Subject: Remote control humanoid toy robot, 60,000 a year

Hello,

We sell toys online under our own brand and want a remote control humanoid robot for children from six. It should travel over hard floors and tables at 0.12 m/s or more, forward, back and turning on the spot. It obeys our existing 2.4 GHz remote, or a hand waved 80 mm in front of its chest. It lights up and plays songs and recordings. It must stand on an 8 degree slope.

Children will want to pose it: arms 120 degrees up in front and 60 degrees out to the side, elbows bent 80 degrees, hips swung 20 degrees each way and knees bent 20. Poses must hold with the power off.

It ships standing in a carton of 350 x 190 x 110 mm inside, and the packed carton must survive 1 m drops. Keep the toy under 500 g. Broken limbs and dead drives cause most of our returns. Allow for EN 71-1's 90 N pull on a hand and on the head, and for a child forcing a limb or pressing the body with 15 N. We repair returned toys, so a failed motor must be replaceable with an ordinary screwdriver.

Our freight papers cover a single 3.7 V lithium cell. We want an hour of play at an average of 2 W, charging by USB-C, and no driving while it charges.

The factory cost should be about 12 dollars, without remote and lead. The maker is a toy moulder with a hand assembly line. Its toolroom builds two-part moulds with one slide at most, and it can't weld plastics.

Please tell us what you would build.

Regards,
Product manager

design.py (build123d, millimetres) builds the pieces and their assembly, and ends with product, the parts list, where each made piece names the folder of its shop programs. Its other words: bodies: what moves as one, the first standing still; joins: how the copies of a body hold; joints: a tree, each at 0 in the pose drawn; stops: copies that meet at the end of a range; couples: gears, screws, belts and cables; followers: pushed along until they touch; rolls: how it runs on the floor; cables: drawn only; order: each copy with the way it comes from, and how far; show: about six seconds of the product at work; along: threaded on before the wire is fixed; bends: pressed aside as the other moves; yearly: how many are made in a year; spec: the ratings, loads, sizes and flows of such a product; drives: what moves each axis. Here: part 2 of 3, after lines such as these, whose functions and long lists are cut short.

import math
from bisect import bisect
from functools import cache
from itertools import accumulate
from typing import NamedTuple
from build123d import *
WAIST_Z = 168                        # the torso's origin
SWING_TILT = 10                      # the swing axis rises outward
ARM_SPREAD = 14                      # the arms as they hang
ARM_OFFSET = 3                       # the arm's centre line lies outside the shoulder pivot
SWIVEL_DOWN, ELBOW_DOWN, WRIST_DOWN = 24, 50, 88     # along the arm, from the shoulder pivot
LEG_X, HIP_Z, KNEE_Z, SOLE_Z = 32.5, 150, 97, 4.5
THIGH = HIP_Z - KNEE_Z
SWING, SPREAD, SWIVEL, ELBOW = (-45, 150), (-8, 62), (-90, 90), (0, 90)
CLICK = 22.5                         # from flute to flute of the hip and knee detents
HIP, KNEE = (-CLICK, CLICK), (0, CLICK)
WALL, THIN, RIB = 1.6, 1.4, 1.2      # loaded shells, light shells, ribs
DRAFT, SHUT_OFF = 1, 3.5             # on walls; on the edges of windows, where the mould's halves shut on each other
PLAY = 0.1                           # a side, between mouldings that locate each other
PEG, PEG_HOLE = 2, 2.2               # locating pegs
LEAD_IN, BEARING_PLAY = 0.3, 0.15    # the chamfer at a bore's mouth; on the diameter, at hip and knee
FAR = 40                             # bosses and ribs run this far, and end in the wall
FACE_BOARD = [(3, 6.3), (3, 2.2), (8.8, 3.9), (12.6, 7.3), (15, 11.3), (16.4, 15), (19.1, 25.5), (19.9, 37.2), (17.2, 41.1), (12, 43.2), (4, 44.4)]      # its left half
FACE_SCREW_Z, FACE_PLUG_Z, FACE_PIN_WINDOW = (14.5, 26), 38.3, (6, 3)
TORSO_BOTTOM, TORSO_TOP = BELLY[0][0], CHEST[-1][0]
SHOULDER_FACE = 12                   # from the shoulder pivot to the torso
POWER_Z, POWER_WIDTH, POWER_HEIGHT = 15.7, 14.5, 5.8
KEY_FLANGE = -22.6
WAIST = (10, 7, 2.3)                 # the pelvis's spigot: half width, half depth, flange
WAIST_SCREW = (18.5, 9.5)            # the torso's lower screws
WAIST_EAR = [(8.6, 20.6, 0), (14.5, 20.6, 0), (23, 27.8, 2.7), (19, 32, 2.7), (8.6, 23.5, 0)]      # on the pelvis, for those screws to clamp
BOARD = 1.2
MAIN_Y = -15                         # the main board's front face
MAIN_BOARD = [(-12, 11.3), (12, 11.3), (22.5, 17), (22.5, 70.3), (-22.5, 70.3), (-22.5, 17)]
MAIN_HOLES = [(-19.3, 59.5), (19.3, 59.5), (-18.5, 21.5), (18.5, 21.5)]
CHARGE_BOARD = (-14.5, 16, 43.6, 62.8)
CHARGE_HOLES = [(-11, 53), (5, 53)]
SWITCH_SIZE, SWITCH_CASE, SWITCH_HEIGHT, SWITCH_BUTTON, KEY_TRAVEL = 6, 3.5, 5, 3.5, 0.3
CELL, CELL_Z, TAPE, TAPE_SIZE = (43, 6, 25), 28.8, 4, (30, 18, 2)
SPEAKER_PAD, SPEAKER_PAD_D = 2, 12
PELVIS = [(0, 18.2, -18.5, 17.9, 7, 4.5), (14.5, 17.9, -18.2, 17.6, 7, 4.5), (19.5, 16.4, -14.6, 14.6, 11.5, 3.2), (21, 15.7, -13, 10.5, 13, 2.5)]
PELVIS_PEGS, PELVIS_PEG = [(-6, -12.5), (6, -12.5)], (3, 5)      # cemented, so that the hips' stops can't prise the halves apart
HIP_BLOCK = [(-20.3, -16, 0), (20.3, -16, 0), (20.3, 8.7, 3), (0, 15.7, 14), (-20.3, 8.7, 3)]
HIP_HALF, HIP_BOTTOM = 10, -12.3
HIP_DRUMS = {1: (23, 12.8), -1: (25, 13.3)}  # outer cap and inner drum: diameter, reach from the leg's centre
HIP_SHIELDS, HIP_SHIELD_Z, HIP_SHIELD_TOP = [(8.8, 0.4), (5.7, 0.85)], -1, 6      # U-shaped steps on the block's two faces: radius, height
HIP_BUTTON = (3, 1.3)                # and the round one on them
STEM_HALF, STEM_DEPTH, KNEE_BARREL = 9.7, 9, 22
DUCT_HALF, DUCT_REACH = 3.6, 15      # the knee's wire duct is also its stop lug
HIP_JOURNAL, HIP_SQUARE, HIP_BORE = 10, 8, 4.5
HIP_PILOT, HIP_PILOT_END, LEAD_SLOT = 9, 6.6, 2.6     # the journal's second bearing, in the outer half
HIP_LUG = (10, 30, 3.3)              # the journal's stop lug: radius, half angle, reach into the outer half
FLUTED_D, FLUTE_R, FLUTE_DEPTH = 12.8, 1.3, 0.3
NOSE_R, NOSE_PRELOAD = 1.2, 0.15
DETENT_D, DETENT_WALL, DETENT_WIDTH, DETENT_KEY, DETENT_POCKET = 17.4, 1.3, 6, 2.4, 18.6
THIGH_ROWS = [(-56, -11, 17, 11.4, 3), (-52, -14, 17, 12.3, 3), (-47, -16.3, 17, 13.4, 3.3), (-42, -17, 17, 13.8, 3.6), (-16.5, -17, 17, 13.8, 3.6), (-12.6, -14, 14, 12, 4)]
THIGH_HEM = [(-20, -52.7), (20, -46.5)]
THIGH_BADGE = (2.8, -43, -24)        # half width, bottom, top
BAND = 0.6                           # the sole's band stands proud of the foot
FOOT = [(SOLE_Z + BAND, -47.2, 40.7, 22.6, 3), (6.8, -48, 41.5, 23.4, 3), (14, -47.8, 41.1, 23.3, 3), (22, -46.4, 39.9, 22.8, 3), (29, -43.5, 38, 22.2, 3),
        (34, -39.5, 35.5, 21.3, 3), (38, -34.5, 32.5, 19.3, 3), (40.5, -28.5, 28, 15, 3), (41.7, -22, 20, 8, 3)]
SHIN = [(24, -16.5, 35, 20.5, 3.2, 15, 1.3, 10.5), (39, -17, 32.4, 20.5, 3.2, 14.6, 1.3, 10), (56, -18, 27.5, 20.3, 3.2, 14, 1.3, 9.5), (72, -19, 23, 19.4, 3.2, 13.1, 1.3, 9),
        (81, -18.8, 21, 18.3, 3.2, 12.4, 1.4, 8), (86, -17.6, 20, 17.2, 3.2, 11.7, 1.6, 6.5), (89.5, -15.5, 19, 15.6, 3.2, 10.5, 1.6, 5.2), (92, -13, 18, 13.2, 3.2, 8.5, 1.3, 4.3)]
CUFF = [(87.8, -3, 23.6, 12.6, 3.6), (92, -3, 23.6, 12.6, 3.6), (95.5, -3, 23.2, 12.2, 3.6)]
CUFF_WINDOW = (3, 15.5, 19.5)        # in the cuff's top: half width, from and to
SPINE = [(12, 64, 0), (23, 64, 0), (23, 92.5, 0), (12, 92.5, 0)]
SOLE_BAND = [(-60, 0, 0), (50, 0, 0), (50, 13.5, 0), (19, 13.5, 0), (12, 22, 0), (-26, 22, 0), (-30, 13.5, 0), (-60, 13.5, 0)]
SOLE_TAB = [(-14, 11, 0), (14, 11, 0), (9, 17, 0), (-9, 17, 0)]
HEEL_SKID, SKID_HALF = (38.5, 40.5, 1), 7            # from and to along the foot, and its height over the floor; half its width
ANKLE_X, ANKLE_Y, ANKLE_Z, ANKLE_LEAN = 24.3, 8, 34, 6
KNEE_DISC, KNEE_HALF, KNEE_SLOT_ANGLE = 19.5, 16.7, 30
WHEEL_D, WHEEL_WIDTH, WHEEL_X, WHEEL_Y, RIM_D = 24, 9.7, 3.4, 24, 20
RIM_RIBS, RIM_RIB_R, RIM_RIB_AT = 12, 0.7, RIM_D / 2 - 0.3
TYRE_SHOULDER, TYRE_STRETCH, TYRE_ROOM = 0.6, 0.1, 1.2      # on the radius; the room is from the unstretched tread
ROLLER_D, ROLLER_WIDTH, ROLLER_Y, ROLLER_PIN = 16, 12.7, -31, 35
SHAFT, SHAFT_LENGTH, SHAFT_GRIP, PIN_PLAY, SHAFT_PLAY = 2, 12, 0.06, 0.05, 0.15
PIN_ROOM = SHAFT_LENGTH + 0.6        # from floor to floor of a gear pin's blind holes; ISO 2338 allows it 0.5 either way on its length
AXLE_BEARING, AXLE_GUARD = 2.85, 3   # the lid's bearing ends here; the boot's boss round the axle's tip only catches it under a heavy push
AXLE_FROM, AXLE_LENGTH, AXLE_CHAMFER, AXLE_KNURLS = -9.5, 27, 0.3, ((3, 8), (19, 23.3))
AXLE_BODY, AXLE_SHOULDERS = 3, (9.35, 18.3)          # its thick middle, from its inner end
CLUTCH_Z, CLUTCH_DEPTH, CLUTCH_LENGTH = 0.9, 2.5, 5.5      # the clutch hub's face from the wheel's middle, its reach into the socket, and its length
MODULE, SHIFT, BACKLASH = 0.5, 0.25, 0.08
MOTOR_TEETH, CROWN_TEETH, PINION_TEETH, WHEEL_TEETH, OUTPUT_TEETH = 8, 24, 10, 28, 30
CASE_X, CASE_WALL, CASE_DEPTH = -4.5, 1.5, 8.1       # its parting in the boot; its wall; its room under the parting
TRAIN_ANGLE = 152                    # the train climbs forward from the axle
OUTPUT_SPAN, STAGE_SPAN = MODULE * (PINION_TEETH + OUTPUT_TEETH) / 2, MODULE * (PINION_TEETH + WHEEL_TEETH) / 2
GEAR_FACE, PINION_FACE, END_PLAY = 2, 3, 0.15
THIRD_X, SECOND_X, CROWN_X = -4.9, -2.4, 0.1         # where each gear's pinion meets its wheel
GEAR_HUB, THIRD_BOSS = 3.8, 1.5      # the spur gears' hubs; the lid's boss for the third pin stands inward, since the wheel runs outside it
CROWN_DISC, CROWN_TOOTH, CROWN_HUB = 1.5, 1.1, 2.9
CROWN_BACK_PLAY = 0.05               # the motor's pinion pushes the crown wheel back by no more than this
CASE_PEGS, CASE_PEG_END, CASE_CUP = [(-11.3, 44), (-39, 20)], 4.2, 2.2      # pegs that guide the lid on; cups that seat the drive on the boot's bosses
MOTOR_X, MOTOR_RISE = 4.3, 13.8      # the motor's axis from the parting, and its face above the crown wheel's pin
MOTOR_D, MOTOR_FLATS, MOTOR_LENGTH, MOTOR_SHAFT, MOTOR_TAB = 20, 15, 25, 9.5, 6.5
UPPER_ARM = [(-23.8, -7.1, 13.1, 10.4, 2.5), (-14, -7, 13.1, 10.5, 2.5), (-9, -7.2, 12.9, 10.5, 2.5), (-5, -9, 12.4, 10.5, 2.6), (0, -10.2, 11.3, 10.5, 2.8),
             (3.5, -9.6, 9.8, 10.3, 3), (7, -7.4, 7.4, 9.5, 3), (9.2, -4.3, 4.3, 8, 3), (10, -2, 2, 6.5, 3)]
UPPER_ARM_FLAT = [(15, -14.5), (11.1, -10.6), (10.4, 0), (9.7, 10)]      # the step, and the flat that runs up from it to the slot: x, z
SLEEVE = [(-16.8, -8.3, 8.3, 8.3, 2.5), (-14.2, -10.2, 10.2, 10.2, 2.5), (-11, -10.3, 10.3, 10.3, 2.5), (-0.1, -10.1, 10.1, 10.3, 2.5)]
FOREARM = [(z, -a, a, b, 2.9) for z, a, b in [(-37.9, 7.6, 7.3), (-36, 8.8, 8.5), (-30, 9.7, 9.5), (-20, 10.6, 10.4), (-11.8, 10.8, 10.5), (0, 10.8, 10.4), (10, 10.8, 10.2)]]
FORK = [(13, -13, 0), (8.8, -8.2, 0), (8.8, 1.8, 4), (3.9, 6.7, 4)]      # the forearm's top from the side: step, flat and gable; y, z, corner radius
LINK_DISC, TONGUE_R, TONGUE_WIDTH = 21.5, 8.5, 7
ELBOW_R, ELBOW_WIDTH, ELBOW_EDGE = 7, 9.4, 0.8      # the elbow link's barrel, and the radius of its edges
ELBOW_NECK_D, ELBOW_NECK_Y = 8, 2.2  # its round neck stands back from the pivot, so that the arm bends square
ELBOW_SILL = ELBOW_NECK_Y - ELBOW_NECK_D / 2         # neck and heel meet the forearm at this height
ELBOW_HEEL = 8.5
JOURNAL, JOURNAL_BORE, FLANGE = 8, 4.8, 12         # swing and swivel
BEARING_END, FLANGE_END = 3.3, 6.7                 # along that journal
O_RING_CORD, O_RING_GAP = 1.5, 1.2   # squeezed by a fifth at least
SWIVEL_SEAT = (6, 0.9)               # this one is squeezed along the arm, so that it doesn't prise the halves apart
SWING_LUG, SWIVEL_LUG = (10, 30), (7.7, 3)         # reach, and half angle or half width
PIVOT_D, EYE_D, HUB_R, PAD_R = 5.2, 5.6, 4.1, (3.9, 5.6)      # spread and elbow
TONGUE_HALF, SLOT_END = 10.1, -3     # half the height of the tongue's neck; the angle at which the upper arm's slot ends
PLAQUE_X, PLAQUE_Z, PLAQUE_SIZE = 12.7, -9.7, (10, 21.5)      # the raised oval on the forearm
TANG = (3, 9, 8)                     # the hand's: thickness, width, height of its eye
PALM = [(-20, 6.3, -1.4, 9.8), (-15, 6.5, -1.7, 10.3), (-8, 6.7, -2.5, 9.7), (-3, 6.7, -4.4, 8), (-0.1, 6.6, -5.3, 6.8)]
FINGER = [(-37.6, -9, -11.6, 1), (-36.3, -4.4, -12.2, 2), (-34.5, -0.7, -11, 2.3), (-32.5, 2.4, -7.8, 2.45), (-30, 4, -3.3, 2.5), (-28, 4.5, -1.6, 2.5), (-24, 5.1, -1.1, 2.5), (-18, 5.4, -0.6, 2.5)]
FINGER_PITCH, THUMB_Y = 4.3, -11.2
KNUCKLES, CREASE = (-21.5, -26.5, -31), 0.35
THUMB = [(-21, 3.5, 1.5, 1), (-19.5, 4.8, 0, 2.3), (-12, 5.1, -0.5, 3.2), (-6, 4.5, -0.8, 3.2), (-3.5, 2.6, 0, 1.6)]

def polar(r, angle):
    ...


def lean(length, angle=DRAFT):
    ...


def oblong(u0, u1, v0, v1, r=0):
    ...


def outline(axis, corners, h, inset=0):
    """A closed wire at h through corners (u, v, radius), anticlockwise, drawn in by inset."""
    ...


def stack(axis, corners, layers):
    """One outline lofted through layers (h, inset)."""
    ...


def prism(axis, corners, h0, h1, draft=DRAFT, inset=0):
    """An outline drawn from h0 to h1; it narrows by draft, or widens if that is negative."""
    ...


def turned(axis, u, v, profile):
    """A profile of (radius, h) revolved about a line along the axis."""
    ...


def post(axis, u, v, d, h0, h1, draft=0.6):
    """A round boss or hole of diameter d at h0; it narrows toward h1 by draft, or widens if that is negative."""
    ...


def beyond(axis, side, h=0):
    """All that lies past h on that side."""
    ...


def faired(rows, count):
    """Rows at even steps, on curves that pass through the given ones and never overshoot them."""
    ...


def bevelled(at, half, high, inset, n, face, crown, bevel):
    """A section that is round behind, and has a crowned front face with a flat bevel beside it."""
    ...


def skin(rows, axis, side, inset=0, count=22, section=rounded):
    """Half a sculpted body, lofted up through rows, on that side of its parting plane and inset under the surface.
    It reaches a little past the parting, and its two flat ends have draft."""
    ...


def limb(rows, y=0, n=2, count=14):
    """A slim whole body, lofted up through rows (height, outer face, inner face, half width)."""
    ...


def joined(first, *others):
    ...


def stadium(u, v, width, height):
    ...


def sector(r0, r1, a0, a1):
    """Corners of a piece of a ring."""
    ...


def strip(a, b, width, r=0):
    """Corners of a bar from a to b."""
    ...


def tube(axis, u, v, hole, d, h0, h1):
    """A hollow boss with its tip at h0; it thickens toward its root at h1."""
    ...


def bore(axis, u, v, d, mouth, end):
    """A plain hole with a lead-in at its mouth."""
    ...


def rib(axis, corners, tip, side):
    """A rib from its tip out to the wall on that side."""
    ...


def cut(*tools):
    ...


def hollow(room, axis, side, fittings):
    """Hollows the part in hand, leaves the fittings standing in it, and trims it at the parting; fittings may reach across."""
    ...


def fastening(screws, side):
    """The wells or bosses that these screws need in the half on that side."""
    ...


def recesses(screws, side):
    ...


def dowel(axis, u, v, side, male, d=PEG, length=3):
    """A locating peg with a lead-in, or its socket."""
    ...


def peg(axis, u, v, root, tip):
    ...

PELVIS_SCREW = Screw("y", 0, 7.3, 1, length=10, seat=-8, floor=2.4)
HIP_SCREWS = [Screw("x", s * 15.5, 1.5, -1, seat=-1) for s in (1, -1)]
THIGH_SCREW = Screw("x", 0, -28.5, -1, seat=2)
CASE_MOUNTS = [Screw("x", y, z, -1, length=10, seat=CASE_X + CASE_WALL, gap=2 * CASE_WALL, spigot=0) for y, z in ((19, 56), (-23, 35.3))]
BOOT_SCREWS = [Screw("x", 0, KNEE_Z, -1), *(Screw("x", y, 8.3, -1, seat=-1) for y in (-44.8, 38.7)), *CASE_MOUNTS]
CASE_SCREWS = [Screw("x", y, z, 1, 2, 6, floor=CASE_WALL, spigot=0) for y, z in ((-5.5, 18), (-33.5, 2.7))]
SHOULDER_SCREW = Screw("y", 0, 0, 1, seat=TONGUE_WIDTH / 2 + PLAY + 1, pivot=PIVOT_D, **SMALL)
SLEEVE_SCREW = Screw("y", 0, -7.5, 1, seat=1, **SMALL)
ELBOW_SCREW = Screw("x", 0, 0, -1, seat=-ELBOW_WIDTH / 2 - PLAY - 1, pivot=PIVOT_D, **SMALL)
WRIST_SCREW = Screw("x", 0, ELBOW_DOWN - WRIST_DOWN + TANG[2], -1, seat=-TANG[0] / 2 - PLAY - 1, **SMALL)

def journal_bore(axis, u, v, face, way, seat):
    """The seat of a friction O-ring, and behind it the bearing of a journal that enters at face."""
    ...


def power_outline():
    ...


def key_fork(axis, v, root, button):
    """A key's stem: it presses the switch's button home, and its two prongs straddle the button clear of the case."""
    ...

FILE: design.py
@cache
def make_power_key():
    face = -27
    with BuildPart() as part:
        add(stack("y", power_outline(), [(KEY_FLANGE + 1.1, 0), (face + 0.5, 0.08), (face, 0.5)]))
        add(prism("y", oblong(-POWER_WIDTH / 2 - 1.8, POWER_WIDTH / 2 + 1.8, POWER_Z - 1.5, POWER_Z + 1.5, 0.5), KEY_FLANGE + 1.1, KEY_FLANGE, 0))
        cut(prism("y", power_outline(), KEY_FLANGE + 2, face + WALL, inset=RIB - 0.1))
        add(key_fork("y", POWER_Z, face + 1, MAIN_Y - SWITCH_HEIGHT))
        with BuildSketch(Plane.XZ.offset(-face)):      # a bowl and stroke for the fingertip to find
            with Locations((0, POWER_Z + 1)):
                Ellipse(3.2, 2.8)
                Ellipse(2.4, 2, mode=Mode.SUBTRACT)
                Rectangle(8, 4, align=(Align.CENTER, Align.MIN), mode=Mode.SUBTRACT)
                Rectangle(0.8, 2.2)
        extrude(amount=-0.25, mode=Mode.SUBTRACT)
    return part.part


# ================================================================ pelvis
HIP_FACE = LEG_X - HIP_DRUMS[-1][1] - PLAY       # where the legs bear on the pelvis
HIP_WALL = PELVIS[0][1] - WALL
JOURNAL_END, CRADLE, CRADLE_PITCH = HIP_WALL - 9, 2.4, 4      # two ribs seat the journal's end


@cache
def pelvis_body(side, inset=0):
    depths = [-0.5, *(row[0] - inset * share for row, share in zip(PELVIS[1:], (0.2, 0.6, 1)))]
    body = Solid.make_loft([outline("y", [(-a, z0, r0), (a, z0, r0), (a, z1, r1), (-a, z1, r1)], side * y, inset)
                            for y, (_, a, z0, z1, r0, r1) in zip(depths, PELVIS)], ruled=True)
    half, depth, flange = WAIST
    floor = WAIST_Z - HIP_Z + TORSO_BOTTOM + WALL + PLAY
    spigot = prism("y", oblong(inset - half, half - inset, 14, floor + 1 + 2 * bool(inset)), -side * 0.5, side * (depth - inset))
    if inset:
        return joined(body, spigot)
    return joined(body, spigot, prism("y", oblong(-half - flange, half + flange, floor, floor + WALL), -side * 0.5, side * (depth + flange), 0.6))


def pelvis_notches(side):
    """The square seats of the hip journals; their floors close on the journals' flats."""
    half = HIP_SQUARE / 2 + 0.05
    seat = prism("y", oblong(JOURNAL_END - 0.5, HIP_FACE + 1, -half, half), -side, side * HIP_SQUARE / 2, 0.5)
    return [seat, seat.mirror(Plane.YZ)]


def hip_seats(side):
    """The discs that the legs bear on."""
    disc = turned("x", 0, 0, [(0, HIP_WALL + 0.6), (13.5, HIP_WALL + 0.6), (13.5, HIP_FACE - 0.35), (0, HIP_FACE)]) & beyond("y", side)
    return [disc, disc.mirror(Plane.YZ)]


def waist_ears(side):
    """They lie between the torso's lower bosses."""
    x, z = WAIST_SCREW
    ear = prism("y", WAIST_EAR, 0, side * WALL).cut(post("y", x, z + WAIST_Z - HIP_Z, 2.5, -3, 3, 0))
    return [ear, ear.mirror(Plane.YZ)]


def pelvis_half(side):
    starts = [JOURNAL_END + 0.3 + k * CRADLE_PITCH for k in range(2)]
    cradles = [rib("y", oblong(*sorted((s * x, s * (x + CRADLE))), -8.5, 8.5), 0, side) for s in (1, -1) for x in starts]
    dowels = [dowel("y", x, z, side, side < 0, *PELVIS_PEG) for x, z in PELVIS_PEGS]
    with BuildPart() as part:
        add(pelvis_body(side))
        hollow(pelvis_body(side, WALL), "y", side, [*fastening([PELVIS_SCREW], side), *cradles, *dowels])
        add(hip_seats(side) + waist_ears(side))
        cut(*pelvis_notches(side), *recesses([PELVIS_SCREW], side))
    return part.part


@cache
def make_pelvis_front():
    return pelvis_half(-1)


@cache
def make_pelvis_back():
    return pelvis_half(1)


# ================================================================ legs, drawn for the left; side 1 is the outer half, -1 the inner
def other_hand(piece):
    with BuildPart() as part:
        add(piece)
        mirror(about=Plane.YZ, mode=Mode.REPLACE)
    return part.part


def flutes(z, root, tip):
    """The grooves that a detent ring's two noses click into."""
    places = [polar(FLUTED_D / 2 - FLUTE_DEPTH + FLUTE_R, nose + k * CLICK) for nose in (0, 180) for k in (-1, 0, 1)]
    return [post("x", y, z + dz, 2 * FLUTE_R, root, tip, -0.5) for y, dz in places]


@cache
def make_detent_ring():
    """It floats on its key, so that both noses press alike, and springs oval as they climb out of the flutes"""
    with BuildPart() as part:
        with BuildSketch():
            Circle(DETENT_D / 2)
            Circle(DETENT_D / 2 - DETENT_WALL, mode=Mode.SUBTRACT)
            with PolarLocations(FLUTED_D / 2 - FLUTE_DEPTH - NOSE_PRELOAD + NOSE_R, 2):
                Circle(NOSE_R)
        extrude(amount=DETENT_WIDTH)
        key = oblong(-DETENT_KEY / 2, DETENT_KEY / 2, DETENT_D / 2 - 0.9, DETENT_D / 2 + 1.8)
        add(stack("z", key, [(0, LEAD_IN), (LEAD_IN, 0), (DETENT_WIDTH - LEAD_IN, 0), (DETENT_WIDTH, LEAD_IN)]))
        lead_in = turned("z", 0, 0, [(0, 0), (FLUTED_D / 2 + 0.1, 0), (FLUTED_D / 2 - 0.7, 1), (0, 1)])      # on the noses, at both ends
        cut(lead_in, lead_in.mirror(Plane.XY.offset(DETENT_WIDTH / 2)))
    return part.part


def hip_bore():
    return post("x", 0, 0, HIP_BORE, JOURNAL_END - LEG_X - 0.5, HIP_PILOT_END + 0.5, -0.55)


@cache
def make_hip_journal():
    """Fixed in the pelvis by its two square necks, borne in both halves of the leg frame, and hollow for the motor's leads"""
    r, half, back, end = HIP_JOURNAL / 2, HIP_SQUARE / 2, -DETENT_WIDTH - PLAY, JOURNAL_END - LEG_X
    (lug, angle, front), fluted, pilot = HIP_LUG, FLUTED_D / 2, HIP_PILOT / 2
    necks = (HIP_WALL - PLAY - LEG_X, HIP_FACE + PLAY - LEG_X), (end - 1, end + CRADLE_PITCH + CRADLE + 0.5)
    with BuildPart() as part:
        with BuildSketch(Plane.XY):
            Polygon((end, 0), (HIP_PILOT_END, 0), (HIP_PILOT_END, pilot - 0.4), (HIP_PILOT_END - 0.4, pilot), (front, pilot), (front, fluted), (back + 0.8, fluted),
                    (back, fluted - 0.6), (back, r), (end + 0.5, r), (end, r - 0.5), align=None)
        revolve(axis=Axis.X)
        add(prism("x", sector(r, lug, 90 - angle, 90 + angle), 2 * PLAY, front - 0.1, 0))
        cut(hip_bore(), *flutes(0, back - 0.5, front + 0.5))
        square = stack("y", oblong(end - 2, 0, -half, half), [(-half, 0.06), (0, 0), (half, 0.06)])
        cut(*(prism("x", oblong(-8, 8, -8, 8), *neck, 0).cut(square) for neck in necks))
    return part.part


@cache
def leg_frame_body(side, inset=0):
    """Hip block, stem and knee barrel in one."""
    start, stem, half = -side * 0.5, side * (STEM_HALF - inset), HIP_HALF - inset
    keel = [(-HIP_HALF - 0.6, HIP_BOTTOM, 9.6), (HIP_HALF + 0.6, HIP_BOTTOM, 9.6), (HIP_HALF + 0.6, 20, 0), (-HIP_HALF - 0.6, 20, 0)]
    neck = HIP_BOTTOM + 0.2
    bone = [(-STEM_DEPTH, -THIGH, 0), (STEM_DEPTH, -THIGH, 0), (STEM_DEPTH, neck, 0), (13, neck, 0), (13, 0, 0), (-13, 0, 0), (-13, neck, 0), (-STEM_DEPTH, neck, 0)]
    drum, reach = HIP_DRUMS[side]
    cap = [(0, 7), (drum / 2 - inset, 7), (drum / 2 - 0.2 - inset, reach - 1 - inset * 0.7), (drum / 2 - 1.2 - inset * 0.7, reach - inset), (0, reach - inset)]
    block = stack("x", HIP_BLOCK, [(start, inset), (side * (half - 0.7), inset + 0.2), (side * half, inset + 0.9)]) & prism("y", keel, -25, 25, 0, inset)
    duct = prism("x", oblong(inset - DUCT_HALF, DUCT_HALF - inset, -THIGH - DUCT_REACH - bool(inset), -THIGH), start, side * (6 - inset))
    return joined(block, prism("x", bone, start, stem, inset=inset), post("x", 0, -THIGH, KNEE_BARREL - 2 * inset, start, stem, DRAFT), duct,
                  turned("x", 0, 0, [(r, side * h) for r, h in cap]))


def hip_badges(side):
    """The stepped shield on the block's front and back."""
    y = HIP_BLOCK[2][0]
    steps = [prism("y", [(-r, HIP_SHIELD_Z - r, r - 0.1), (r, HIP_SHIELD_Z - r, r - 0.1), (r, HIP_SHIELD_TOP, 1), (-r, HIP_SHIELD_TOP, 1)], y - 1, y + h, 8) for r, h in HIP_SHIELDS]
    steps.append(post("y", 0, HIP_SHIELD_Z, 2 * HIP_BUTTON[0], y, y + HIP_BUTTON[1], 8))
    back = joined(*steps).rotate(Axis.Z, -side * DRAFT) & beyond("x", side)
    return [back, back.mirror(Plane.XZ)]


def detent_seat(z, side, holds):
    """Ribs that a detent ring lies between and, in the half that holds it, its pocket and keyway."""
    tip = side * (DETENT_WIDTH + 2 * PLAY) if holds else 0
    ribs = [rib("x", strip((s * 7.2, z), (s * 10.2, z), RIB), tip, side) for s in (1, -1)]
    if not holds:
        return ribs
    way = 1 if z else -1
    keyway = prism("x", oblong(-DETENT_KEY / 2 - PLAY, DETENT_KEY / 2 + PLAY, z + way * 10.5 - 3, z + way * 10.5 + 3), -side, side * (DETENT_WIDTH + 0.4), 0.5)
    return [tube("x", 0, z, DETENT_POCKET, DETENT_POCKET + (2.2 if z else 6.4), 0, side * 14).cut(keyway), *ribs]


def trunnion_radius(h):
    """Of the boot's boss in the knee barrel, this far from the leg's middle."""
    return FLUTED_D / 2 - 0.03 + lean(h, 0.6)


def leg_frame(side):
    fittings = [*fastening(HIP_SCREWS, side), *detent_seat(-THIGH, side, side < 0)]
    if side < 0:
        fittings += [*detent_seat(0, side, True), post("x", 0, 0, HIP_JOURNAL + 3, -DETENT_WIDTH - 2 * PLAY, -FAR, -0.6)]
    else:
        face = 90 - HIP_LUG[1] - HIP[1] - 0.3      # two curved walls stop the journal's lug; the leads pass between them below
        arc = tube("x", 0, 0, 15, 2 * HIP_LUG[0] + 0.4, 0, 14) & prism("x", [(0, 0, 0), (*polar(30, -72), 0), (30, 0, 0), (*polar(30, face), 0)], -1, 15, -0.5)
        mouth, hole = HIP_LUG[2] + 0.3, HIP_PILOT + BEARING_PLAY + 0.05
        bearing = tube("x", 0, 0, hole, hole + 2 * RIB, mouth, 14).cut(bore("x", 0, 0, hole - 0.1, mouth, mouth + 1), prism("x", oblong(-LEAD_SLOT / 2, LEAD_SLOT / 2, -8, 0), 0, 15, 0.6))
        fittings += [arc, arc.mirror(Plane.XZ), bearing]
    reach = HIP_DRUMS[side][1]
    with BuildPart() as part:
        add(leg_frame_body(side))
        hollow(leg_frame_body(side, WALL), "x", side, fittings)
        add(hip_badges(side))
        with BuildSketch(Plane.YZ.offset(side * (STEM_HALF - WALL - 0.1))):
            with Locations((0, -THIGH)):
                Circle(trunnion_radius(STEM_HALF) + BEARING_PLAY / 2)                    # the knee's bearing
            with Locations((THIGH_SCREW.u, THIGH_SCREW.v)):
                Circle(2.7 if side > 0 else 3.95)                                        # the thigh's boss or well
        extrude(amount=side * (WALL + 0.2), mode=Mode.SUBTRACT)
        if side > 0:
            cut(turned("x", 0, 0, [(6.8, reach + 0.1), (7.1, reach - 0.5), (8.1, reach - 0.5), (8.4, reach + 0.1)]))
        else:
            cut(post("x", 0, 0, HIP_JOURNAL + BEARING_PLAY, -DETENT_WIDTH, -reach - 1, -0.5), *recesses(HIP_SCREWS, side))
    return part.part


@cache
def make_leg_frame_outer():
    return leg_frame(1)


@cache
def make_leg_frame_inner():
    return leg_frame(-1)


@cache
def thigh_body(side, inset=0):
    return skin(THIGH_ROWS, "x", side, inset, 28)


def thigh_notches(side):
    """Room for the leg frame's stem and barrel."""
    reach = side * (STEM_HALF + PLAY)
    return [prism("x", oblong(-STEM_DEPTH - PLAY, STEM_DEPTH + PLAY, -15.5, -11), -side, reach), post("x", 0, -THIGH, KNEE_BARREL + 0.5, -side, reach, DRAFT)]


def thigh_half(side):
    half, bottom, top = THIGH_BADGE
    front = THIGH_ROWS[3][1]
    hem = [(THIGH_HEM[0][0], -60, 0), (THIGH_HEM[1][0], -60, 0), (*THIGH_HEM[1], 0), (*THIGH_HEM[0], 0)]
    ribs = [rib("x", oblong(s * (STEM_DEPTH + PLAY + 5) - 5, s * (STEM_DEPTH + PLAY + 5) + 5, -38.6, -37.4), 0, side) for s in (1, -1)]
    with BuildPart() as part:
        add(thigh_body(side))
        add(prism("y", oblong(-half, half, bottom, top, half), front + 1, front - 0.6, 10))
        hollow(thigh_body(side, WALL), "x", side, [*fastening([THIGH_SCREW], side), *ribs])
        cut(prism("x", hem, -side * 2, side * 16, -DRAFT), *thigh_notches(side))
        cut(post("x", 0, -THIGH, KNEE_DISC + 0.6, side * 5, side * 16, -DRAFT), *recesses([THIGH_SCREW], side))
    return part.part


@cache
def make_left_thigh_outer():
    return thigh_half(1)


@cache
def make_left_thigh_inner():
    return thigh_half(-1)


def make_right_thigh_outer():
    return other_hand(make_left_thigh_outer())


def make_right_thigh_inner():
    return other_hand(make_left_thigh_inner())


def ankle_ring(side, inset):
    profile = [(0, -7), (15.2 - inset, -7), (14.3 - inset, -1.3 - 0.6 * inset), (12.3 - 0.4 * inset, -inset), (9.6 + 0.5 * inset, -inset), (8.3 + 0.5 * inset, -2 - inset), (0, -2 - inset)]
    return turned("x", 0, 0, [(r, side * h) for r, h in profile]).moved(Pos(side * ANKLE_X, ANKLE_Y, ANKLE_Z) * Rot(0, -side * ANKLE_LEAN, 0))


@cache
def boot_body(side, inset=0):
    r, face = KNEE_DISC / 2 - inset, KNEE_HALF - inset
    cheek = turned("x", 0, KNEE_Z, [(0, side * 8), (r, side * 8), (r - 0.15, side * (face - 0.8)), (r - 0.9, side * face), (0, side * face)])
    spine = stack("x", SPINE, [(-side * 0.6, inset), (side * (5.5 - inset), inset + 0.3), (side * (7 - inset), inset + 1.6)])
    return joined(skin(FOOT, "x", side, inset, 26), skin(SHIN, "x", side, inset, 22, bevelled), skin(CUFF, "x", side, inset, 6), spine, cheek, ankle_ring(side, inset))


def boot_notches(side):
    """Room for the knee barrel, and the windows in cuff and sole."""
    def window(y, half, reach):
        top = SOLE_Z + BAND + WALL + 0.6
        ends = [(x, lean(x + side * 2, SHUT_OFF) - lean(2, SHUT_OFF)) for x in (-side * 2, reach)]
        return Solid.make_loft([outline("x", oblong(y - half + by, y + half - by, SOLE_Z - 1.6 + by, top - lean(x + side * 2)), x) for x, by in ends], ruled=True)

    edge = lambda width: WHEEL_X + side * (width / 2 + 0.5)
    notches = [post("x", 0, KNEE_Z, KNEE_BARREL + 0.3, side * (STEM_HALF + 0.2), -side * 2, -SHUT_OFF),
               prism("x", oblong(*CUFF_WINDOW[1:], CUFF[-1][0] - 2.5, CUFF[-1][0] + 1), -side * 2, side * CUFF_WINDOW[0], SHUT_OFF, -0.2),
               window(WHEEL_Y, 12.3, edge(WHEEL_WIDTH)), window(ROLLER_Y, 9, edge(ROLLER_WIDTH))]
    return notches if side > 0 else [*notches, window(WHEEL_Y, 10, CASE_X - CASE_DEPTH - CASE_WALL - 0.4)]


def knee_trunnion(side):
    """The boot's boss in the knee barrel; the inner one is fluted, and its lead-in spreads the detent ring."""
    tip, root, hole = 2 * PLAY if side < 0 else DETENT_WIDTH + 1, KNEE_HALF - 1, FLUTED_D / 2 - 1.5
    profile = [(hole, tip), (trunnion_radius(tip) - 0.55, tip), (trunnion_radius(tip + 0.8), tip + 0.8), (trunnion_radius(root), root), (hole - lean(root - tip, 0.55), root)]
    trunnion = turned("x", 0, KNEE_Z, [(r, side * h) for r, h in profile])
    return trunnion.cut(*flutes(KNEE_Z, -DETENT_WIDTH - 0.4, 0.5)) if side < 0 else trunnion


def boot_half(side):
    band = skin(FOOT, "x", side, -BAND, 26) & joined(prism("x", SOLE_BAND, -side, side * 30), prism("y", SOLE_TAB, -60, 50, 0))
    stops = [rib("x", oblong(s * (DUCT_HALF + 15) - 15, s * (DUCT_HALF + 15) + 15, 0.3 - DUCT_REACH, 0.3 + WALL - DUCT_REACH), 0, side).moved(Pos(0, 0, KNEE_Z) * Rot(-angle, 0, 0))
             for s, angle in zip((1, -1), KNEE)]      # ribs from the knee's duct to the back and front walls
    toe, heel = BOOT_SCREWS[1:3]
    tread = WHEEL_D / 2 + TYRE_ROOM
    at_heel = (heel.boss().cut(post("x", WHEEL_Y, WHEEL_D / 2, 2 * tread, heel.seat - 1, WHEEL_X + WHEEL_WIDTH)) if side > 0 else
               heel.well().cut(prism("x", oblong(WHEEL_Y, WHEEL_Y + tread, 0, WHEEL_D), heel.seat, 2, 0)))      # clear of the tyre
    fittings = [*fastening([toe, *CASE_MOUNTS], side), at_heel, *stops]
    roller = WHEEL_X + side * (ROLLER_WIDTH / 2 + 0.3)
    fittings.append(post("x", ROLLER_Y, ROLLER_D / 2, 4.3, roller, side * FAR, -0.6))
    if side > 0:
        fittings.append(rib("x", oblong(toe.u - 2.8, toe.u + 2.8, SOLE_Z, toe.v + 2.8, 1.5), 0, 1).cut(post("x", toe.u, toe.v, 3, -1, FAR + 1, 0)))      # a block round the toe's boss
        fittings.append(tube("x", WHEEL_Y, WHEEL_D / 2, AXLE_GUARD, AXLE_GUARD + 2 * RIB, WHEEL_X + CLUTCH_Z + CLUTCH_LENGTH + 0.5, FAR))
    knee = joined(knee_trunnion(side), fastening(BOOT_SCREWS[:1], side)[0] & beyond("x", -side, side * (KNEE_HALF - 1)))
    with BuildPart() as part:
        add(boot_body(side))
        add(band)
        add(prism("x", oblong(*HEEL_SKID, SOLE_Z + 1, 0.5), -side, side * SKID_HALF))      # it catches the robot when it leans back
        hollow(boot_body(side, WALL), "x", side, fittings)
        cut(*boot_notches(side))
        add(knee)
        cut(*recesses(BOOT_SCREWS, side), post("x", ROLLER_Y, ROLLER_D / 2, SHAFT + 0.03, side * (ROLLER_PIN / 2 + 0.2), roller - side, -0.55))
        with BuildSketch(Plane.YZ.offset(side * KNEE_HALF)):
            with Locations((0, KNEE_Z)):
                SlotOverall(14, 1.6, rotation=KNEE_SLOT_ANGLE)
        extrude(amount=-side * 0.6, mode=Mode.SUBTRACT)
    return part.part


@cache
def make_left_boot_outer():
    return boot_half(1)


@cache
def make_left_boot_inner():
    return boot_half(-1)


def make_right_boot_outer():
    return other_hand(make_left_boot_outer())


def make_right_boot_inner():
    return other_hand(make_left_boot_inner())


# ================================================================ wheel drive, about the axle on the case's parting
THIRD_AT, SECOND_AT, CROWN_AT = (polar(OUTPUT_SPAN + k * STAGE_SPAN, TRAIN_ANGLE) for k in range(3))
MOTOR_FACE = CROWN_AT[1] + MOTOR_RISE
PINS = [(THIRD_AT, -11.4), (SECOND_AT, -8.4), (CROWN_AT, -6)]      # each gear's pin, and where it begins
CASE_EARS = [(s.u - WHEEL_Y, s.v - WHEEL_D / 2) for s in CASE_MOUNTS]


@cache
def case_body(side, inset=0):
    start, grow, y = -side * 0.5, CASE_WALL - inset, CROWN_AT[0]

    def drum(at, r, depth):
        return post("x", *at, 2 * (r + grow), start, side * (depth + grow), DRAFT)

    def box(half, z0, z1, depth):
        return prism("x", oblong(y - half, y + half, z0, z1), start, side * (depth + grow), inset=-grow)

    chambers = [drum(CROWN_AT, 7.5, 7.6 if side > 0 else CASE_DEPTH), box(3.3, CROWN_AT[1], MOTOR_FACE + 2, 7.4 if side > 0 else 1.6),
                box(MOTOR_D / 2 + 0.2, MOTOR_FACE - 0.23, MOTOR_FACE + MOTOR_LENGTH + 0.25, MOTOR_FLATS / 2 + side * MOTOR_X + 0.05)]
    train = [((0, 0), 8.6), (THIRD_AT, 8), (SECOND_AT, 8)]
    if side < 0:
        return joined(*chambers, *(drum(at, r, CASE_DEPTH) for at, r in train))
    return joined(*chambers, *(drum(at, r, 0) for at, r in train if not inset))


def case_notch(side):
    """The motor's end cap and tabs stand out here."""
    top, y = MOTOR_FACE + MOTOR_LENGTH, CROWN_AT[0]
    return prism("x", oblong(y - 8.5, y + 8.5, top - 1.5, top + 3.5), -side, MOTOR_X + side * 5.3, SHUT_OFF)


def case_half(side):
    roots = [(CROWN_AT[0], CASE_EARS[0][1]), (CROWN_AT[0], CROWN_AT[1] + 1), SECOND_AT, CROWN_AT]
    ears = [*CASE_EARS, *((s.u, s.v) for s in CASE_SCREWS)]
    with BuildPart() as part:
        add(case_body(side))
        add([prism("x", strip(root, ear, 6, 3), 0, side * CASE_WALL, 0) for root, ear in zip(roots, ears)])
        cut(case_body(side, CASE_WALL), beyond("x", -side), case_notch(side))
        if side < 0:
            faces = [-CASE_DEPTH, SECOND_X - PINION_FACE - END_PLAY, CROWN_X - PINION_FACE - CROWN_BACK_PLAY]      # what each gear's pinion bears on
            add([post("x", *at, 4.2, x, -CASE_DEPTH - 0.5, -0.6) for at, x in zip((SECOND_AT, CROWN_AT), faces[1:])])
            add([post("x", *THIRD_AT, 4.6, -CASE_DEPTH - 0.5, PINS[0][1] - RIB), *(post("x", s.u, s.v, s.boss_d + 0.2, -1, -6.6) for s in CASE_SCREWS)])
            add([peg("x", *at, -0.5, CASE_PEG_END) for at in CASE_PEGS])
            cut(*(bore("x", *at, SHAFT + PIN_PLAY, face, x) for (at, x), face in zip(PINS, faces)), *(post("x", s.u, s.v, 1.6, 1, -5.4, 0) for s in CASE_SCREWS))
            cut(bore("x", 0, 0, SHAFT + SHAFT_PLAY, -CASE_DEPTH, -12))
        else:
            faces, seat = [-THIRD_BOSS, 0, CROWN_X + CROWN_HUB + PLAY], CASE_MOUNTS[0].boss_d + 2 * PLAY
            add([post("x", *at, 4.4, 0.5, x + PIN_ROOM + RIB) for at, x in PINS[:2]] + [post("x", *CROWN_AT, 4.4, faces[2], 8, -0.6)])
            add(post("x", *THIRD_AT, GEAR_HUB, 0.5, faces[0]))
            add([post("x", 0, 0, AXLE_BODY + 2.8, 0.5, AXLE_BEARING), *(post("x", *at, seat + 2 * RIB, 0, CASE_WALL + CASE_CUP) for at in CASE_EARS)])
            cut(*(bore("x", *at, SHAFT + PIN_PLAY, face, x + PIN_ROOM) for (at, x), face in zip(PINS, faces)), *(s.hole() for s in CASE_SCREWS))
            cut(bore("x", 0, 0, AXLE_BODY + SHAFT_PLAY, 0, 12), *(bore("x", *at, PEG + PLAY, 0, 2) for at in CASE_PEGS))
            cut(*(bore("x", *at, seat, CASE_WALL + CASE_CUP, CASE_WALL) for at in CASE_EARS))
        with BuildSketch(Plane.YZ):
            with Locations(*CASE_EARS):
                Circle(1.25)
        extrude(amount=side * 12, mode=Mode.SUBTRACT)
    return part.part


@cache
def make_left_gear_case():
    return case_half(-1)


@cache
def make_left_gear_lid():
    return case_half(1)


def make_right_gear_case():
    return other_hand(make_left_gear_case())


def make_right_gear_lid():
    return other_hand(make_left_gear_lid())


def teeth(count, shift):
    """The face of a 20 degree involute gear, with a tooth on its x axis."""
    pitch, angle = MODULE * count / 2, math.radians(20)
    base, tip, root = pitch * math.cos(angle), pitch + MODULE * (1 + shift), pitch - MODULE * (1.25 - shift)
    involute = lambda a: math.tan(a) - a
    at_pitch = (MODULE * (math.pi / 2 + 2 * shift * math.tan(angle)) - BACKLASH / 2) / (2 * pitch)
    half = lambda r: math.degrees(at_pitch + involute(angle) - involute(math.acos(min(base / r, 1))))
    low, edges = max(base, root), []
    flank = [low, (low + tip) / 2, tip]
    for k in range(count):
        centre, following = 360 * k / count, 360 * (k + 1) / count
        up, down = ([polar(r, centre + s * half(r)) for r in flank] for s in (-1, 1))
        gap = [down[0], polar(root, centre + half(low)), polar(root, following - half(low)), polar(low, following - half(low))]
        gap = gap if low > root else gap[::3]
        edges += [Edge.make_three_point_arc(*up), Edge.make_line(up[2], down[2]), Edge.make_three_point_arc(*down[::-1]), *map(Edge.make_line, gap, gap[1:])]
    return Face(Wire(edges))


def compound_gear(hub):
    with BuildPart() as part:
        extrude(teeth(PINION_TEETH, SHIFT), PINION_FACE, dir=(0, 0, -1))
        extrude(teeth(WHEEL_TEETH, -SHIFT), GEAR_FACE, dir=(0, 0, 1))
        with BuildSketch():
            Circle(GEAR_HUB / 2)
        extrude(amount=hub - END_PLAY)
        Hole((SHAFT + SHAFT_PLAY) / 2)
    return part.part


@cache
def make_second_gear():
    return compound_gear(-SECOND_X)


@cache
def make_third_gear():
    return compound_gear(-THIRD_X - THIRD_BOSS)


@cache
def make_crown_gear():
    pitch = MODULE * CROWN_TEETH / 2
    with BuildPart() as part:
        extrude(teeth(PINION_TEETH, SHIFT), PINION_FACE, dir=(0, 0, -1))
        with BuildSketch():
            Circle(pitch + 1)
        extrude(amount=CROWN_DISC)
        with BuildSketch():
            Circle(2)
        extrude(amount=CROWN_HUB)
        with BuildSketch(Plane.YZ.offset(pitch - 0.3)) as tooth:
            with Locations((0, CROWN_DISC)):
                Trapezoid(1.05, CROWN_TOOTH, 70, align=(Align.CENTER, Align.MIN))
        one = extrude(tooth.sketch, 1, mode=Mode.PRIVATE)
        with PolarLocations(0, CROWN_TEETH):
            add(one)
        Hole((SHAFT + PLAY) / 2)
    return part.part


OUTPUT_FACE, OUTPUT_HUB = GEAR_FACE + 0.5, (-0.3, CASE_DEPTH - 2 * END_PLAY - 0.3)


@cache
def make_output_gear():
    back, front = OUTPUT_HUB
    with BuildPart() as part:
        extrude(teeth(OUTPUT_TEETH, -SHIFT), OUTPUT_FACE, dir=(0, 0, 1))
        with BuildSketch(Plane.XY.offset(back)):
            Circle(2.3)
        extrude(amount=front - back)
        cut(bore("z", 0, 0, SHAFT - SHAFT_GRIP, front, back))
    return part.part

def axle_profile():
    r, body, (inner, outer) = SHAFT / 2, AXLE_BODY / 2, AXLE_SHOULDERS
    return [(0, 0), (r - AXLE_CHAMFER, 0), (r, AXLE_CHAMFER), (r, inner), (body, inner), (body, outer), (r, outer),
            (r, AXLE_LENGTH - AXLE_CHAMFER), (r - AXLE_CHAMFER, AXLE_LENGTH), (0, AXLE_LENGTH)]


@cache
def make_axle():
    """Lid and wheel run on its thick middle. Output gear and clutch hub are pressed up to its shoulders, on knurls of 2.15."""
    with BuildPart() as part:
        with BuildSketch(Plane.XZ):
            Polygon(*axle_profile(), align=None)
        revolve(axis=Axis.Z)
    return part.part


@cache
def make_wheel():
    """It is free on the axle. The O-ring between its socket and the clutch hub drives it, and slips at about 0.1 N m."""
    r, half, hub = RIM_D / 2, WHEEL_WIDTH / 2, AXLE_BODY / 2 + 1.3
    web, socket = CLUTCH_Z - PLAY, JOURNAL / 2 + O_RING_GAP
    mouth = web + CLUTCH_DEPTH
    with BuildPart() as part:
        with BuildSketch(Plane.XZ):
            Polygon((0, -half), (hub, -half), (hub + 0.1, -web), (r - 1.5, -web), (r - 1.4, -half), (r + 0.9, -half), (r + 0.9, 1 - half), (r + 0.15, 1 - half),
                    (r, half - 0.4), (r - 0.4, half), (r - 1.4, half), (r - 1.5, web), (socket + RIB + 0.1, web), (socket + RIB, mouth), (socket + LEAD_IN, mouth),
                    (socket, mouth - LEAD_IN), (socket, web), (0, web), align=None)
        revolve(axis=Axis.Z)
        with PolarLocations(RIM_RIB_AT, RIM_RIBS):      # they key into the tyre
            add(turned("z", 0, 0, [(0, 0.6 - half), (RIM_RIB_R, 0.6 - half), (RIM_RIB_R - 0.1, half - 1.6), (0.2, half - 0.8), (0, half - 0.8)]))
        cut(bore("z", 0, 0, AXLE_BODY + PLAY, -half, half))
    return part.part


@cache
def make_clutch_hub():
    """Pressed on the axle; it holds the wheel on, and squeezes the O-ring a fifth in the wheel's socket."""
    r, flange = JOURNAL / 2, JOURNAL / 2 + O_RING_GAP + 1
    with BuildPart() as part:
        with BuildSketch(Plane.XZ):
            Polygon((0, 0), (r - 0.4, 0), (r, 0.4), (r, CLUTCH_DEPTH), (flange, CLUTCH_DEPTH), (flange, CLUTCH_DEPTH + RIB), (2.4, CLUTCH_DEPTH + RIB),
                    (2.3, CLUTCH_LENGTH), (0, CLUTCH_LENGTH), align=None)
        revolve(axis=Axis.Z)
        cut(bore("z", 0, 0, SHAFT - SHAFT_GRIP, 0, CLUTCH_LENGTH))
    return part.part


@cache
def make_tyre():
    with BuildPart() as part:
        with BuildSketch(Plane.XY.offset(1 - WHEEL_WIDTH / 2)):
            Circle(WHEEL_D / 2)
            Circle(RIM_D / 2 - TYRE_STRETCH, mode=Mode.SUBTRACT)
            with PolarLocations(RIM_RIB_AT, RIM_RIBS):      # grooves for the rim's ribs, so that the tread stays round
                Circle(RIM_RIB_R, mode=Mode.SUBTRACT)
        extrude(amount=WHEEL_WIDTH - 1)
        fillet(part.edges().filter_by(GeomType.CIRCLE).group_by(SortBy.RADIUS)[-1], TYRE_SHOULDER)
    return part.part


@cache
def make_roller():
    """Tread and bore have draft one way, so that the mould parts beside the tread."""
    r, half, tread, hole = ROLLER_D / 2, ROLLER_WIDTH / 2, WHEEL_WIDTH / 2, (SHAFT + SHAFT_PLAY) / 2
    with BuildPart() as part:
        with BuildSketch(Plane.XZ):
            side = [(2.3, half), (2.4, 0.8), (r - 2.1, 0.8), (r - 2, half - 0.1), (r - 0.8, half - 0.1), (r - 0.75, tread)]
            Polygon((hole, half), *side, (r - lean(2 * tread, 0.55), tread), (r, -tread), *((x, -z) for x, z in side[::-1]), (hole + lean(2 * half, 0.52), -half), align=None)
        revolve(axis=Axis.Z)
    return part.part


# ================================================================ arms, drawn for the left
def journal(axis, face, way, lug):
    """A journal with its flange and stop lug, still without its bore"""
    r, at = JOURNAL / 2, lambda h: face + way * h
    shaft = turned(axis, 0, 0, [(0, at(-1)), (r, at(-1)), (r, at(BEARING_END + 0.1)), (FLANGE / 2, at(BEARING_END + 0.2)), (FLANGE / 2, at(FLANGE_END - 0.1)), (0, at(FLANGE_END + 0.1))])
    return joined(shaft, prism(axis, lug, at(BEARING_END + 0.25), at(FLANGE_END - 0.15), 0))


def friction_groove(axis, face):
    """The O-ring's groove in a tongue's face. The ring is still squeezed a fifth when it has pushed the tongue against the far cheek."""
    r0, r1, floor = JOURNAL / 2 - 0.15, JOURNAL / 2 + O_RING_CORD + 0.3, face - math.copysign(O_RING_GAP - 2 * PLAY, face)
    return turned(axis, 0, 0, [(r0, floor), (r1, floor), (r1, face * 1.1), (r0, face * 1.1)])


def cheek_pad(screw, side, width):
    """What the tongue and its O-ring bear on."""
    tip = side * (width / 2 + PLAY)
    if side == screw.side:
        return [post(screw.axis, 0, 0, 2 * PAD_R[1], tip, side * 12, -0.6)]
    gussets = [prism(screw.axis, strip(polar(2, a), polar(PAD_R[0] + 0.6, a), RIB), tip + side * 0.3, side * 12, -0.6) for a in range(45, 360, 90)]
    return [joined(tube(screw.axis, 0, 0, 2 * PAD_R[0], 2 * PAD_R[1], tip, side * 12), *gussets), screw.boss()]


def link_bore(grow=0):
    return post("x", 0, 0, JOURNAL_BORE + grow, -SHOULDER_FACE - FLANGE_END - 1, -SHOULDER_FACE - 0.1, DRAFT)


@cache
def make_shoulder_link():
    """The step on its tongue stops the raised arm, the tongue's underside the lowered one."""
    half, back, front, r, neck = TONGUE_WIDTH / 2, -SHOULDER_FACE, -SHOULDER_FACE + WALL - 0.1, TONGUE_R, TONGUE_HALF
    step, (reach, angle) = SLOT_END + ARM_SPREAD - SWING_TILT + SPREAD[1] + 0.3, SWING_LUG
    foot = Vector(r, lean(r, 4)).rotate(Axis.Z, step - 4)
    lower = [(back + 0.3, -neck, 0), (-4.5, -neck, 2), (-1.5, -r, 2), (r, -r, r)]
    tongue = [*lower, (r, lean(r, step / 2 - 2), r), (foot.X, foot.Y, 0), (*polar(neck, step), 0), (lean(neck, 45 - step / 2), neck, 8), (back + 0.3, neck, 0)]
    pocket = prism("y", [*lower, *((x, -z, radius) for x, z, radius in lower[::-1])], half + 1, 2.7 - half, inset=THIN)      # cored out
    pocket = pocket.fillet(THIN / 2, pocket.faces().sort_by(Axis.Y)[0].edges())
    with BuildPart() as part:
        add(stack("y", tongue, [(-half, 0.06), (0, 0), (half, 0.06)]))
        add(turned("x", 0, 0, [(0, back), (LINK_DISC / 2, back + 0.25), (LINK_DISC / 2, front - 0.15), (0, front + 0.1)]))
        add(journal("x", back, -1, sector(JOURNAL / 2, reach, 270 - angle, 270 + angle)))
        cut(link_bore(), friction_groove("y", -half))
        cut(pocket.cut(post("y", 0, 0, 2 * HUB_R, half + 2, -half, -0.6)))
        with BuildSketch(Plane.XZ):
            Circle(EYE_D / 2)
        extrude(amount=half, both=True, mode=Mode.SUBTRACT)
    return part.part


@cache
def upper_arm_body(side, inset=0):
    corners = [*UPPER_ARM_FLAT[::-1], (UPPER_ARM_FLAT[0][0], UPPER_ARM_FLAT[-1][1])]
    flat = prism("y", [(x, z, 0) for x, z in corners], -side * 2, side * 14, -DRAFT, -inset)
    return skin(UPPER_ARM, "y", side, inset, 26).cut(flat)


def upper_arm_notches(side):
    """The slot for the shoulder link, and the swivel's bearing."""
    sill = [Vector(x, -TONGUE_HALF - 0.05).rotate(Axis.Z, SWING_TILT - ARM_SPREAD - SPREAD[0]) for x in (-14, 0)]
    slot = [*((p.X, p.Y, 0) for p in sill), *((*polar(r, SLOT_END), 0) for r in (5, 14)), (14, 14, 0), (-14, 14, 0)]
    return [prism("y", slot, -side, side * (TONGUE_WIDTH / 2 + PLAY)), journal_bore("z", ARM_OFFSET, 0, -SWIVEL_DOWN, 1, SWIVEL_SEAT)]


def upper_arm_half(side):
    floor = BEARING_END - SWIVEL_DOWN
    stop = rib("y", oblong(-12, ARM_OFFSET - SWIVEL_LUG[1] - 0.12, floor - 1, FLANGE_END - SWIVEL_DOWN), 0, side).cut(post("z", ARM_OFFSET, 0, FLANGE + 0.4, -30, 0, 0))
    fittings = [*cheek_pad(SHOULDER_SCREW, side, TONGUE_WIDTH), rib("y", oblong(-12, 18, -26, floor), 0, side), stop, dowel("y", ARM_OFFSET + 5.2, -14.5, side, side < 0)]
    with BuildPart() as part:
        add(upper_arm_body(side))
        hollow(upper_arm_body(side, THIN), "y", side, fittings)
        cut(*(n.cut(SHOULDER_SCREW.boss()) if side < 0 else n for n in upper_arm_notches(side)), *recesses([SHOULDER_SCREW], side))
    return part.part


@cache
def make_left_upper_arm_front():
    return upper_arm_half(-1)


@cache
def make_left_upper_arm_back():
    return upper_arm_half(1)


def make_right_upper_arm_front():
    return other_hand(make_left_upper_arm_front())


def make_right_upper_arm_back():
    return other_hand(make_left_upper_arm_back())


SLEEVE_END = SLEEVE[0][0]
T_HEAD, T_HALF, T_ENDS = (SLEEVE_END + THIN + 0.25, SLEEVE_END + THIN + 3.05), 5.7, (-4.5, 6.5)      # the elbow link's, in the sleeve
ELBOW_SQUARE = ELBOW_NECK_D + 0.4    # under the T-head: it keys the link to the sleeve


@cache
def sleeve_body(side, inset=0):
    body = skin(SLEEVE, "y", side, inset, 16)
    if not inset:
        return body
    return body.fillet(THIN / 2, body.faces().sort_by(Axis.Z)[-1].edges().filter_by(GeomType.BSPLINE).sort_by(SortBy.LENGTH)[-1:])


def sleeve_notches(side):
    """The seat of the elbow link's square, and the journal's bore."""
    half = ELBOW_SQUARE / 2 + PLAY
    return [prism("y", oblong(-half, half, SLEEVE_END - 1, T_HEAD[0] + 0.5), -side, ELBOW_NECK_Y + side * half, 0.5),
            post("z", 0, 0, JOURNAL_BORE, -3, FLANGE_END + 1, 0)]


def sleeve_half(side):
    x, half = SLEEVE[2][2], 1.1 if side > 0 else 0.7
    button = turned("x", 0, -9, [(0, x - 1), (3.2, x - 1), (2.9, x + 0.7), (2, x + 0.7), (0, x + 0.9)])
    props = [rib("y", oblong(s * 4.1 - half, s * 4.1 + half, T_HEAD[1] + PLAY, -0.8), 0, side) for s in (1, -1)]      # they bear on the T-head
    with BuildPart() as part:
        add(sleeve_body(side))
        add([button, journal("z", 0, 1, oblong(JOURNAL / 2, SWIVEL_LUG[0], -SWIVEL_LUG[1], SWIVEL_LUG[1]))])
        hollow(sleeve_body(side, THIN), "y", side, [*fastening([SLEEVE_SCREW], side), *props])
        cut(*sleeve_notches(side), *recesses([SLEEVE_SCREW], side))
    return part.part


@cache
def make_left_sleeve_front():
    return sleeve_half(-1)


@cache
def make_left_sleeve_back():
    return sleeve_half(1)


def make_right_sleeve_front():
    return other_hand(make_left_sleeve_front())


def make_right_sleeve_back():
    return other_hand(make_left_sleeve_back())


def elbow_bore():
    return post("z", 0, ELBOW_NECK_Y, ELBOW_NECK_D - 2 * WALL, ELBOW_R + 0.3, FAR, -DRAFT)


@cache
def make_elbow_link():
    """A round neck on a barrel. Its heel stops the straight arm, its neck the bent one."""
    half, key, (foot, z0, z1) = ELBOW_WIDTH / 2, ELBOW_SQUARE / 2, (z + ELBOW_DOWN - SWIVEL_DOWN for z in (SLEEVE_END + 0.2, *T_HEAD))
    heel = [(3.5, ELBOW_SILL - 1, 0), (ELBOW_HEEL, ELBOW_SILL - 1, 0), (ELBOW_HEEL, 1, 2), (3.5, 4.5, 0)]
    with BuildPart() as part:
        add(turned("x", 0, 0, [(0, -half), (ELBOW_R - 0.06, -half), (ELBOW_R, 0), (ELBOW_R - 0.06, half), (0, half)]))
        fillet([edge for edge in part.edges().filter_by(GeomType.CIRCLE) if abs(edge.arc_center.X) > 1], ELBOW_EDGE)
        add(stack("x", heel, [(-half, 0.06), (0, 0), (half, 0.06)]) & post("y", 0, ELBOW_NECK_Y, ELBOW_NECK_D, 0, FAR, 0))
        with BuildSketch():
            with Locations((0, ELBOW_NECK_Y)):
                Circle(ELBOW_NECK_D / 2)
        extrude(amount=z0)
        add(stack("x", oblong(ELBOW_NECK_Y - key, ELBOW_NECK_Y + key, foot, z0 + 1), [(-key, 0.05), (0, 0), (key, 0.05)]))
        add(stack("x", oblong(*T_ENDS, z0, z1), [(-T_HALF, 0.06), (0, 0), (T_HALF, 0.06)]) & prism("z", oblong(-T_HALF, T_HALF, T_ENDS[0] - 0.1, T_ENDS[1] + 0.1, 2.5), 0, FAR, 0))
        cut(friction_groove("x", half), post("x", 0, 0, EYE_D, -half - 1, half + 1, 0))
        cut(turned("x", 0, 0, [(HUB_R - 0.1, -half - 0.1), (ELBOW_R - RIB, -half - 0.1), (ELBOW_R - RIB - 0.1, 0.5), (HUB_R, 0.5)]), elbow_bore())      # cored out
    return part.part


@cache
def forearm_body(side, inset=0):
    foot = (FORK[0][0], FOREARM[0][0] - 5, 0)
    corners = [foot, *FORK, *((-y, z, r) for y, z, r in [*FORK[::-1], foot])]
    body = skin(FOREARM, "x", side, inset, 30) & prism("x", corners, -side * 2, side * 14, inset=inset - lean(2))
    plaque = stack("x", stadium(0, PLAQUE_Z, *PLAQUE_SIZE), [(5, inset - 1.2), (PLAQUE_X - 0.6 - inset, inset), (PLAQUE_X - inset, inset + 0.6)])
    return joined(body, plaque) if side > 0 else body


def forearm_notches(side):
    """The slot for the elbow link, which ends in a U in front and behind, and the one for the hand's tang."""
    wrist, half, cheek, sill = ELBOW_DOWN - WRIST_DOWN, TANG[1] / 2 + PLAY, ELBOW_WIDTH / 2 + PLAY, ELBOW_SILL - 0.1
    throat = [(-side, sill - lean(1), 0), (side * cheek, sill + lean(cheek), ELBOW_NECK_D / 2 + 0.2), (side * cheek, 9, 0), (-side, 9.2, 0)]
    return [joined(prism("y", throat[::side], -12, 12, 0), post("x", 0, 0, 2 * ELBOW_R + 0.6, -side, side * cheek, DRAFT)),
            prism("x", oblong(-half, half, wrist - 1, wrist + 2.5), -side, side * (TANG[0] / 2 + PLAY))]


def forearm_half(side):
    eye = WRIST_SCREW.v      # ribs above and below the wrist's boss brace it and bear on the tang
    braces = [rib("x", oblong(-0.7, 0.7, *sorted((eye + way * 1.4, eye + way * 9))), side * (TANG[0] / 2 + PLAY + 0.05), side) for way in (1, -1)]
    with BuildPart() as part:
        add(forearm_body(side))
        hollow(forearm_body(side, THIN), "x", side, [*cheek_pad(ELBOW_SCREW, side, ELBOW_WIDTH), *fastening([WRIST_SCREW], side), *braces])
        cut(*(n.cut(ELBOW_SCREW.boss()) if side > 0 else n for n in forearm_notches(side)), *recesses([ELBOW_SCREW, WRIST_SCREW], side))
    return part.part


@cache
def make_forearm_outer():
    return forearm_half(1)


@cache
def make_forearm_inner():
    return forearm_half(-1)


@cache
def make_left_hand():
    thickness, width, eye = TANG
    creases = [prism("y", [(-20, z - 0.5, 0), (1.5, z - 0.3, 0), (20, z - 0.5, 0), (20, z + 0.5, 0), (1.5, z + 0.3, 0), (-20, z + 0.5, 0)], -12, 12, 0) for z in KNUCKLES]
    slim = [(z, x1 - CREASE, x0 + CREASE, half - CREASE + 0.1) for z, x1, x0, half in FINGER[2:]]
    finger = joined(limb(slim), *limb(FINGER, count=18).cut(*creases).solids())
    with BuildPart() as part:
        add(limb(PALM, n=3.2))
        with GridLocations(0, FINGER_PITCH, 1, 4):
            add(finger)
        add(limb(THUMB, THUMB_Y, count=12))
        cut(prism("y", [(-8, -0.4, 0), (0, -0.2, 0), (8, -0.4, 0), (8, 1, 0), (-8, 1, 0)], -12, 12, 0))      # draft on the wrist
        cut(stack("x", [(-8, -18.6, 2.5), (8, -18.6, 2.5), (6.2, -3.2, 3), (-6.2, -3.2, 3)], [(-6, 0.5), (3.4, 1)]))      # the palm is cored out
        with BuildSketch(Plane.YZ):
            with Locations((0, (eye + width / 2 - 2) / 2)):
                RectangleRounded(width, eye + width / 2 + 2, 1.5)
            with Locations((0, eye)):
                Circle(WRIST_SCREW.boss_d / 2 + PLAY, mode=Mode.SUBTRACT)
        extrude(amount=thickness / 2, both=True)
    return part.part


def hand_parting():
    """All on the palm's side of the hand's widest line."""
    line = [((x0 + x1) / 2, z) for z, x1, x0, _ in faired(FINGER, 14)[:-1] + faired(PALM, 5)[1:-1]]
    corners = [(-FAR, -60), (line[0][0] - 1.5, -60), (line[0][0] - 1.5, line[0][1] - 0.4), *line, (0.6, -0.6), (0, 2), (0, FAR), (-FAR, FAR)]
    return prism("y", [(x, z, 0) for x, z in corners], -FAR, FAR, 0)


def make_right_hand():
    return other_hand(make_left_hand())


# ================================================================ boards and pads
def board(corners, holes):
    with BuildPart() as part:
        with BuildSketch():
            Polygon(*corners, align=None)
            with Locations(*holes):
                Circle(1.1, mode=Mode.SUBTRACT)
        extrude(amount=BOARD)
    return part.part


def rectangle(u0, u1, v0, v1):
    return [(u, v) for u, v, _ in oblong(u0, u1, v0, v1)]


FACE_BOARD_CORNERS = FACE_BOARD + [(-x, z) for x, z in FACE_BOARD[::-1]]


def make_main_board():
    return board(MAIN_BOARD, MAIN_HOLES)


def make_charge_board():
    return board(rectangle(*CHARGE_BOARD), CHARGE_HOLES)


def make_face_board():
    return board(FACE_BOARD_CORNERS, [(0, z) for z in FACE_SCREW_Z])


def make_cell_tape():
    with BuildPart() as part:
        with BuildSketch():
            RectangleRounded(*TAPE_SIZE)
        extrude(amount=TAPE)
    return part.part


def make_speaker_pad():
    """Squeezed by 30 % between the magnet and the torso's back."""
    with BuildPart() as part:
        with BuildSketch():
            Circle(SPEAKER_PAD_D / 2)
        extrude(amount=SPEAKER_PAD)
    return part.part


@cache
def make_screw(d, length):
    head = 0.95 * d
    with BuildPart() as part:
        with BuildSketch(Plane.XZ):
            Polygon((0, -length), (0.1 * d, -length), (d / 2, 0.8 * d - length), (d / 2, 0), (head, 0), (head, 0.48 * d), (0.64 * d, 0.83 * d), (0, 0.83 * d), align=None)
        revolve(axis=Axis.Z)
        with BuildSketch(Plane.XY.offset(0.83 * d)):
            Rectangle(d, 0.22 * d)
            Rectangle(0.22 * d, d)
        extrude(amount=-0.45 * d, mode=Mode.SUBTRACT)
    return part.part


@cache
def make_pin(length):
    with BuildPart() as part:
        Cylinder(SHAFT / 2, length, align=(Align.CENTER, Align.CENTER, Align.MIN))
        chamfer(part.edges().filter_by(GeomType.CIRCLE), 0.2)
    return part.part
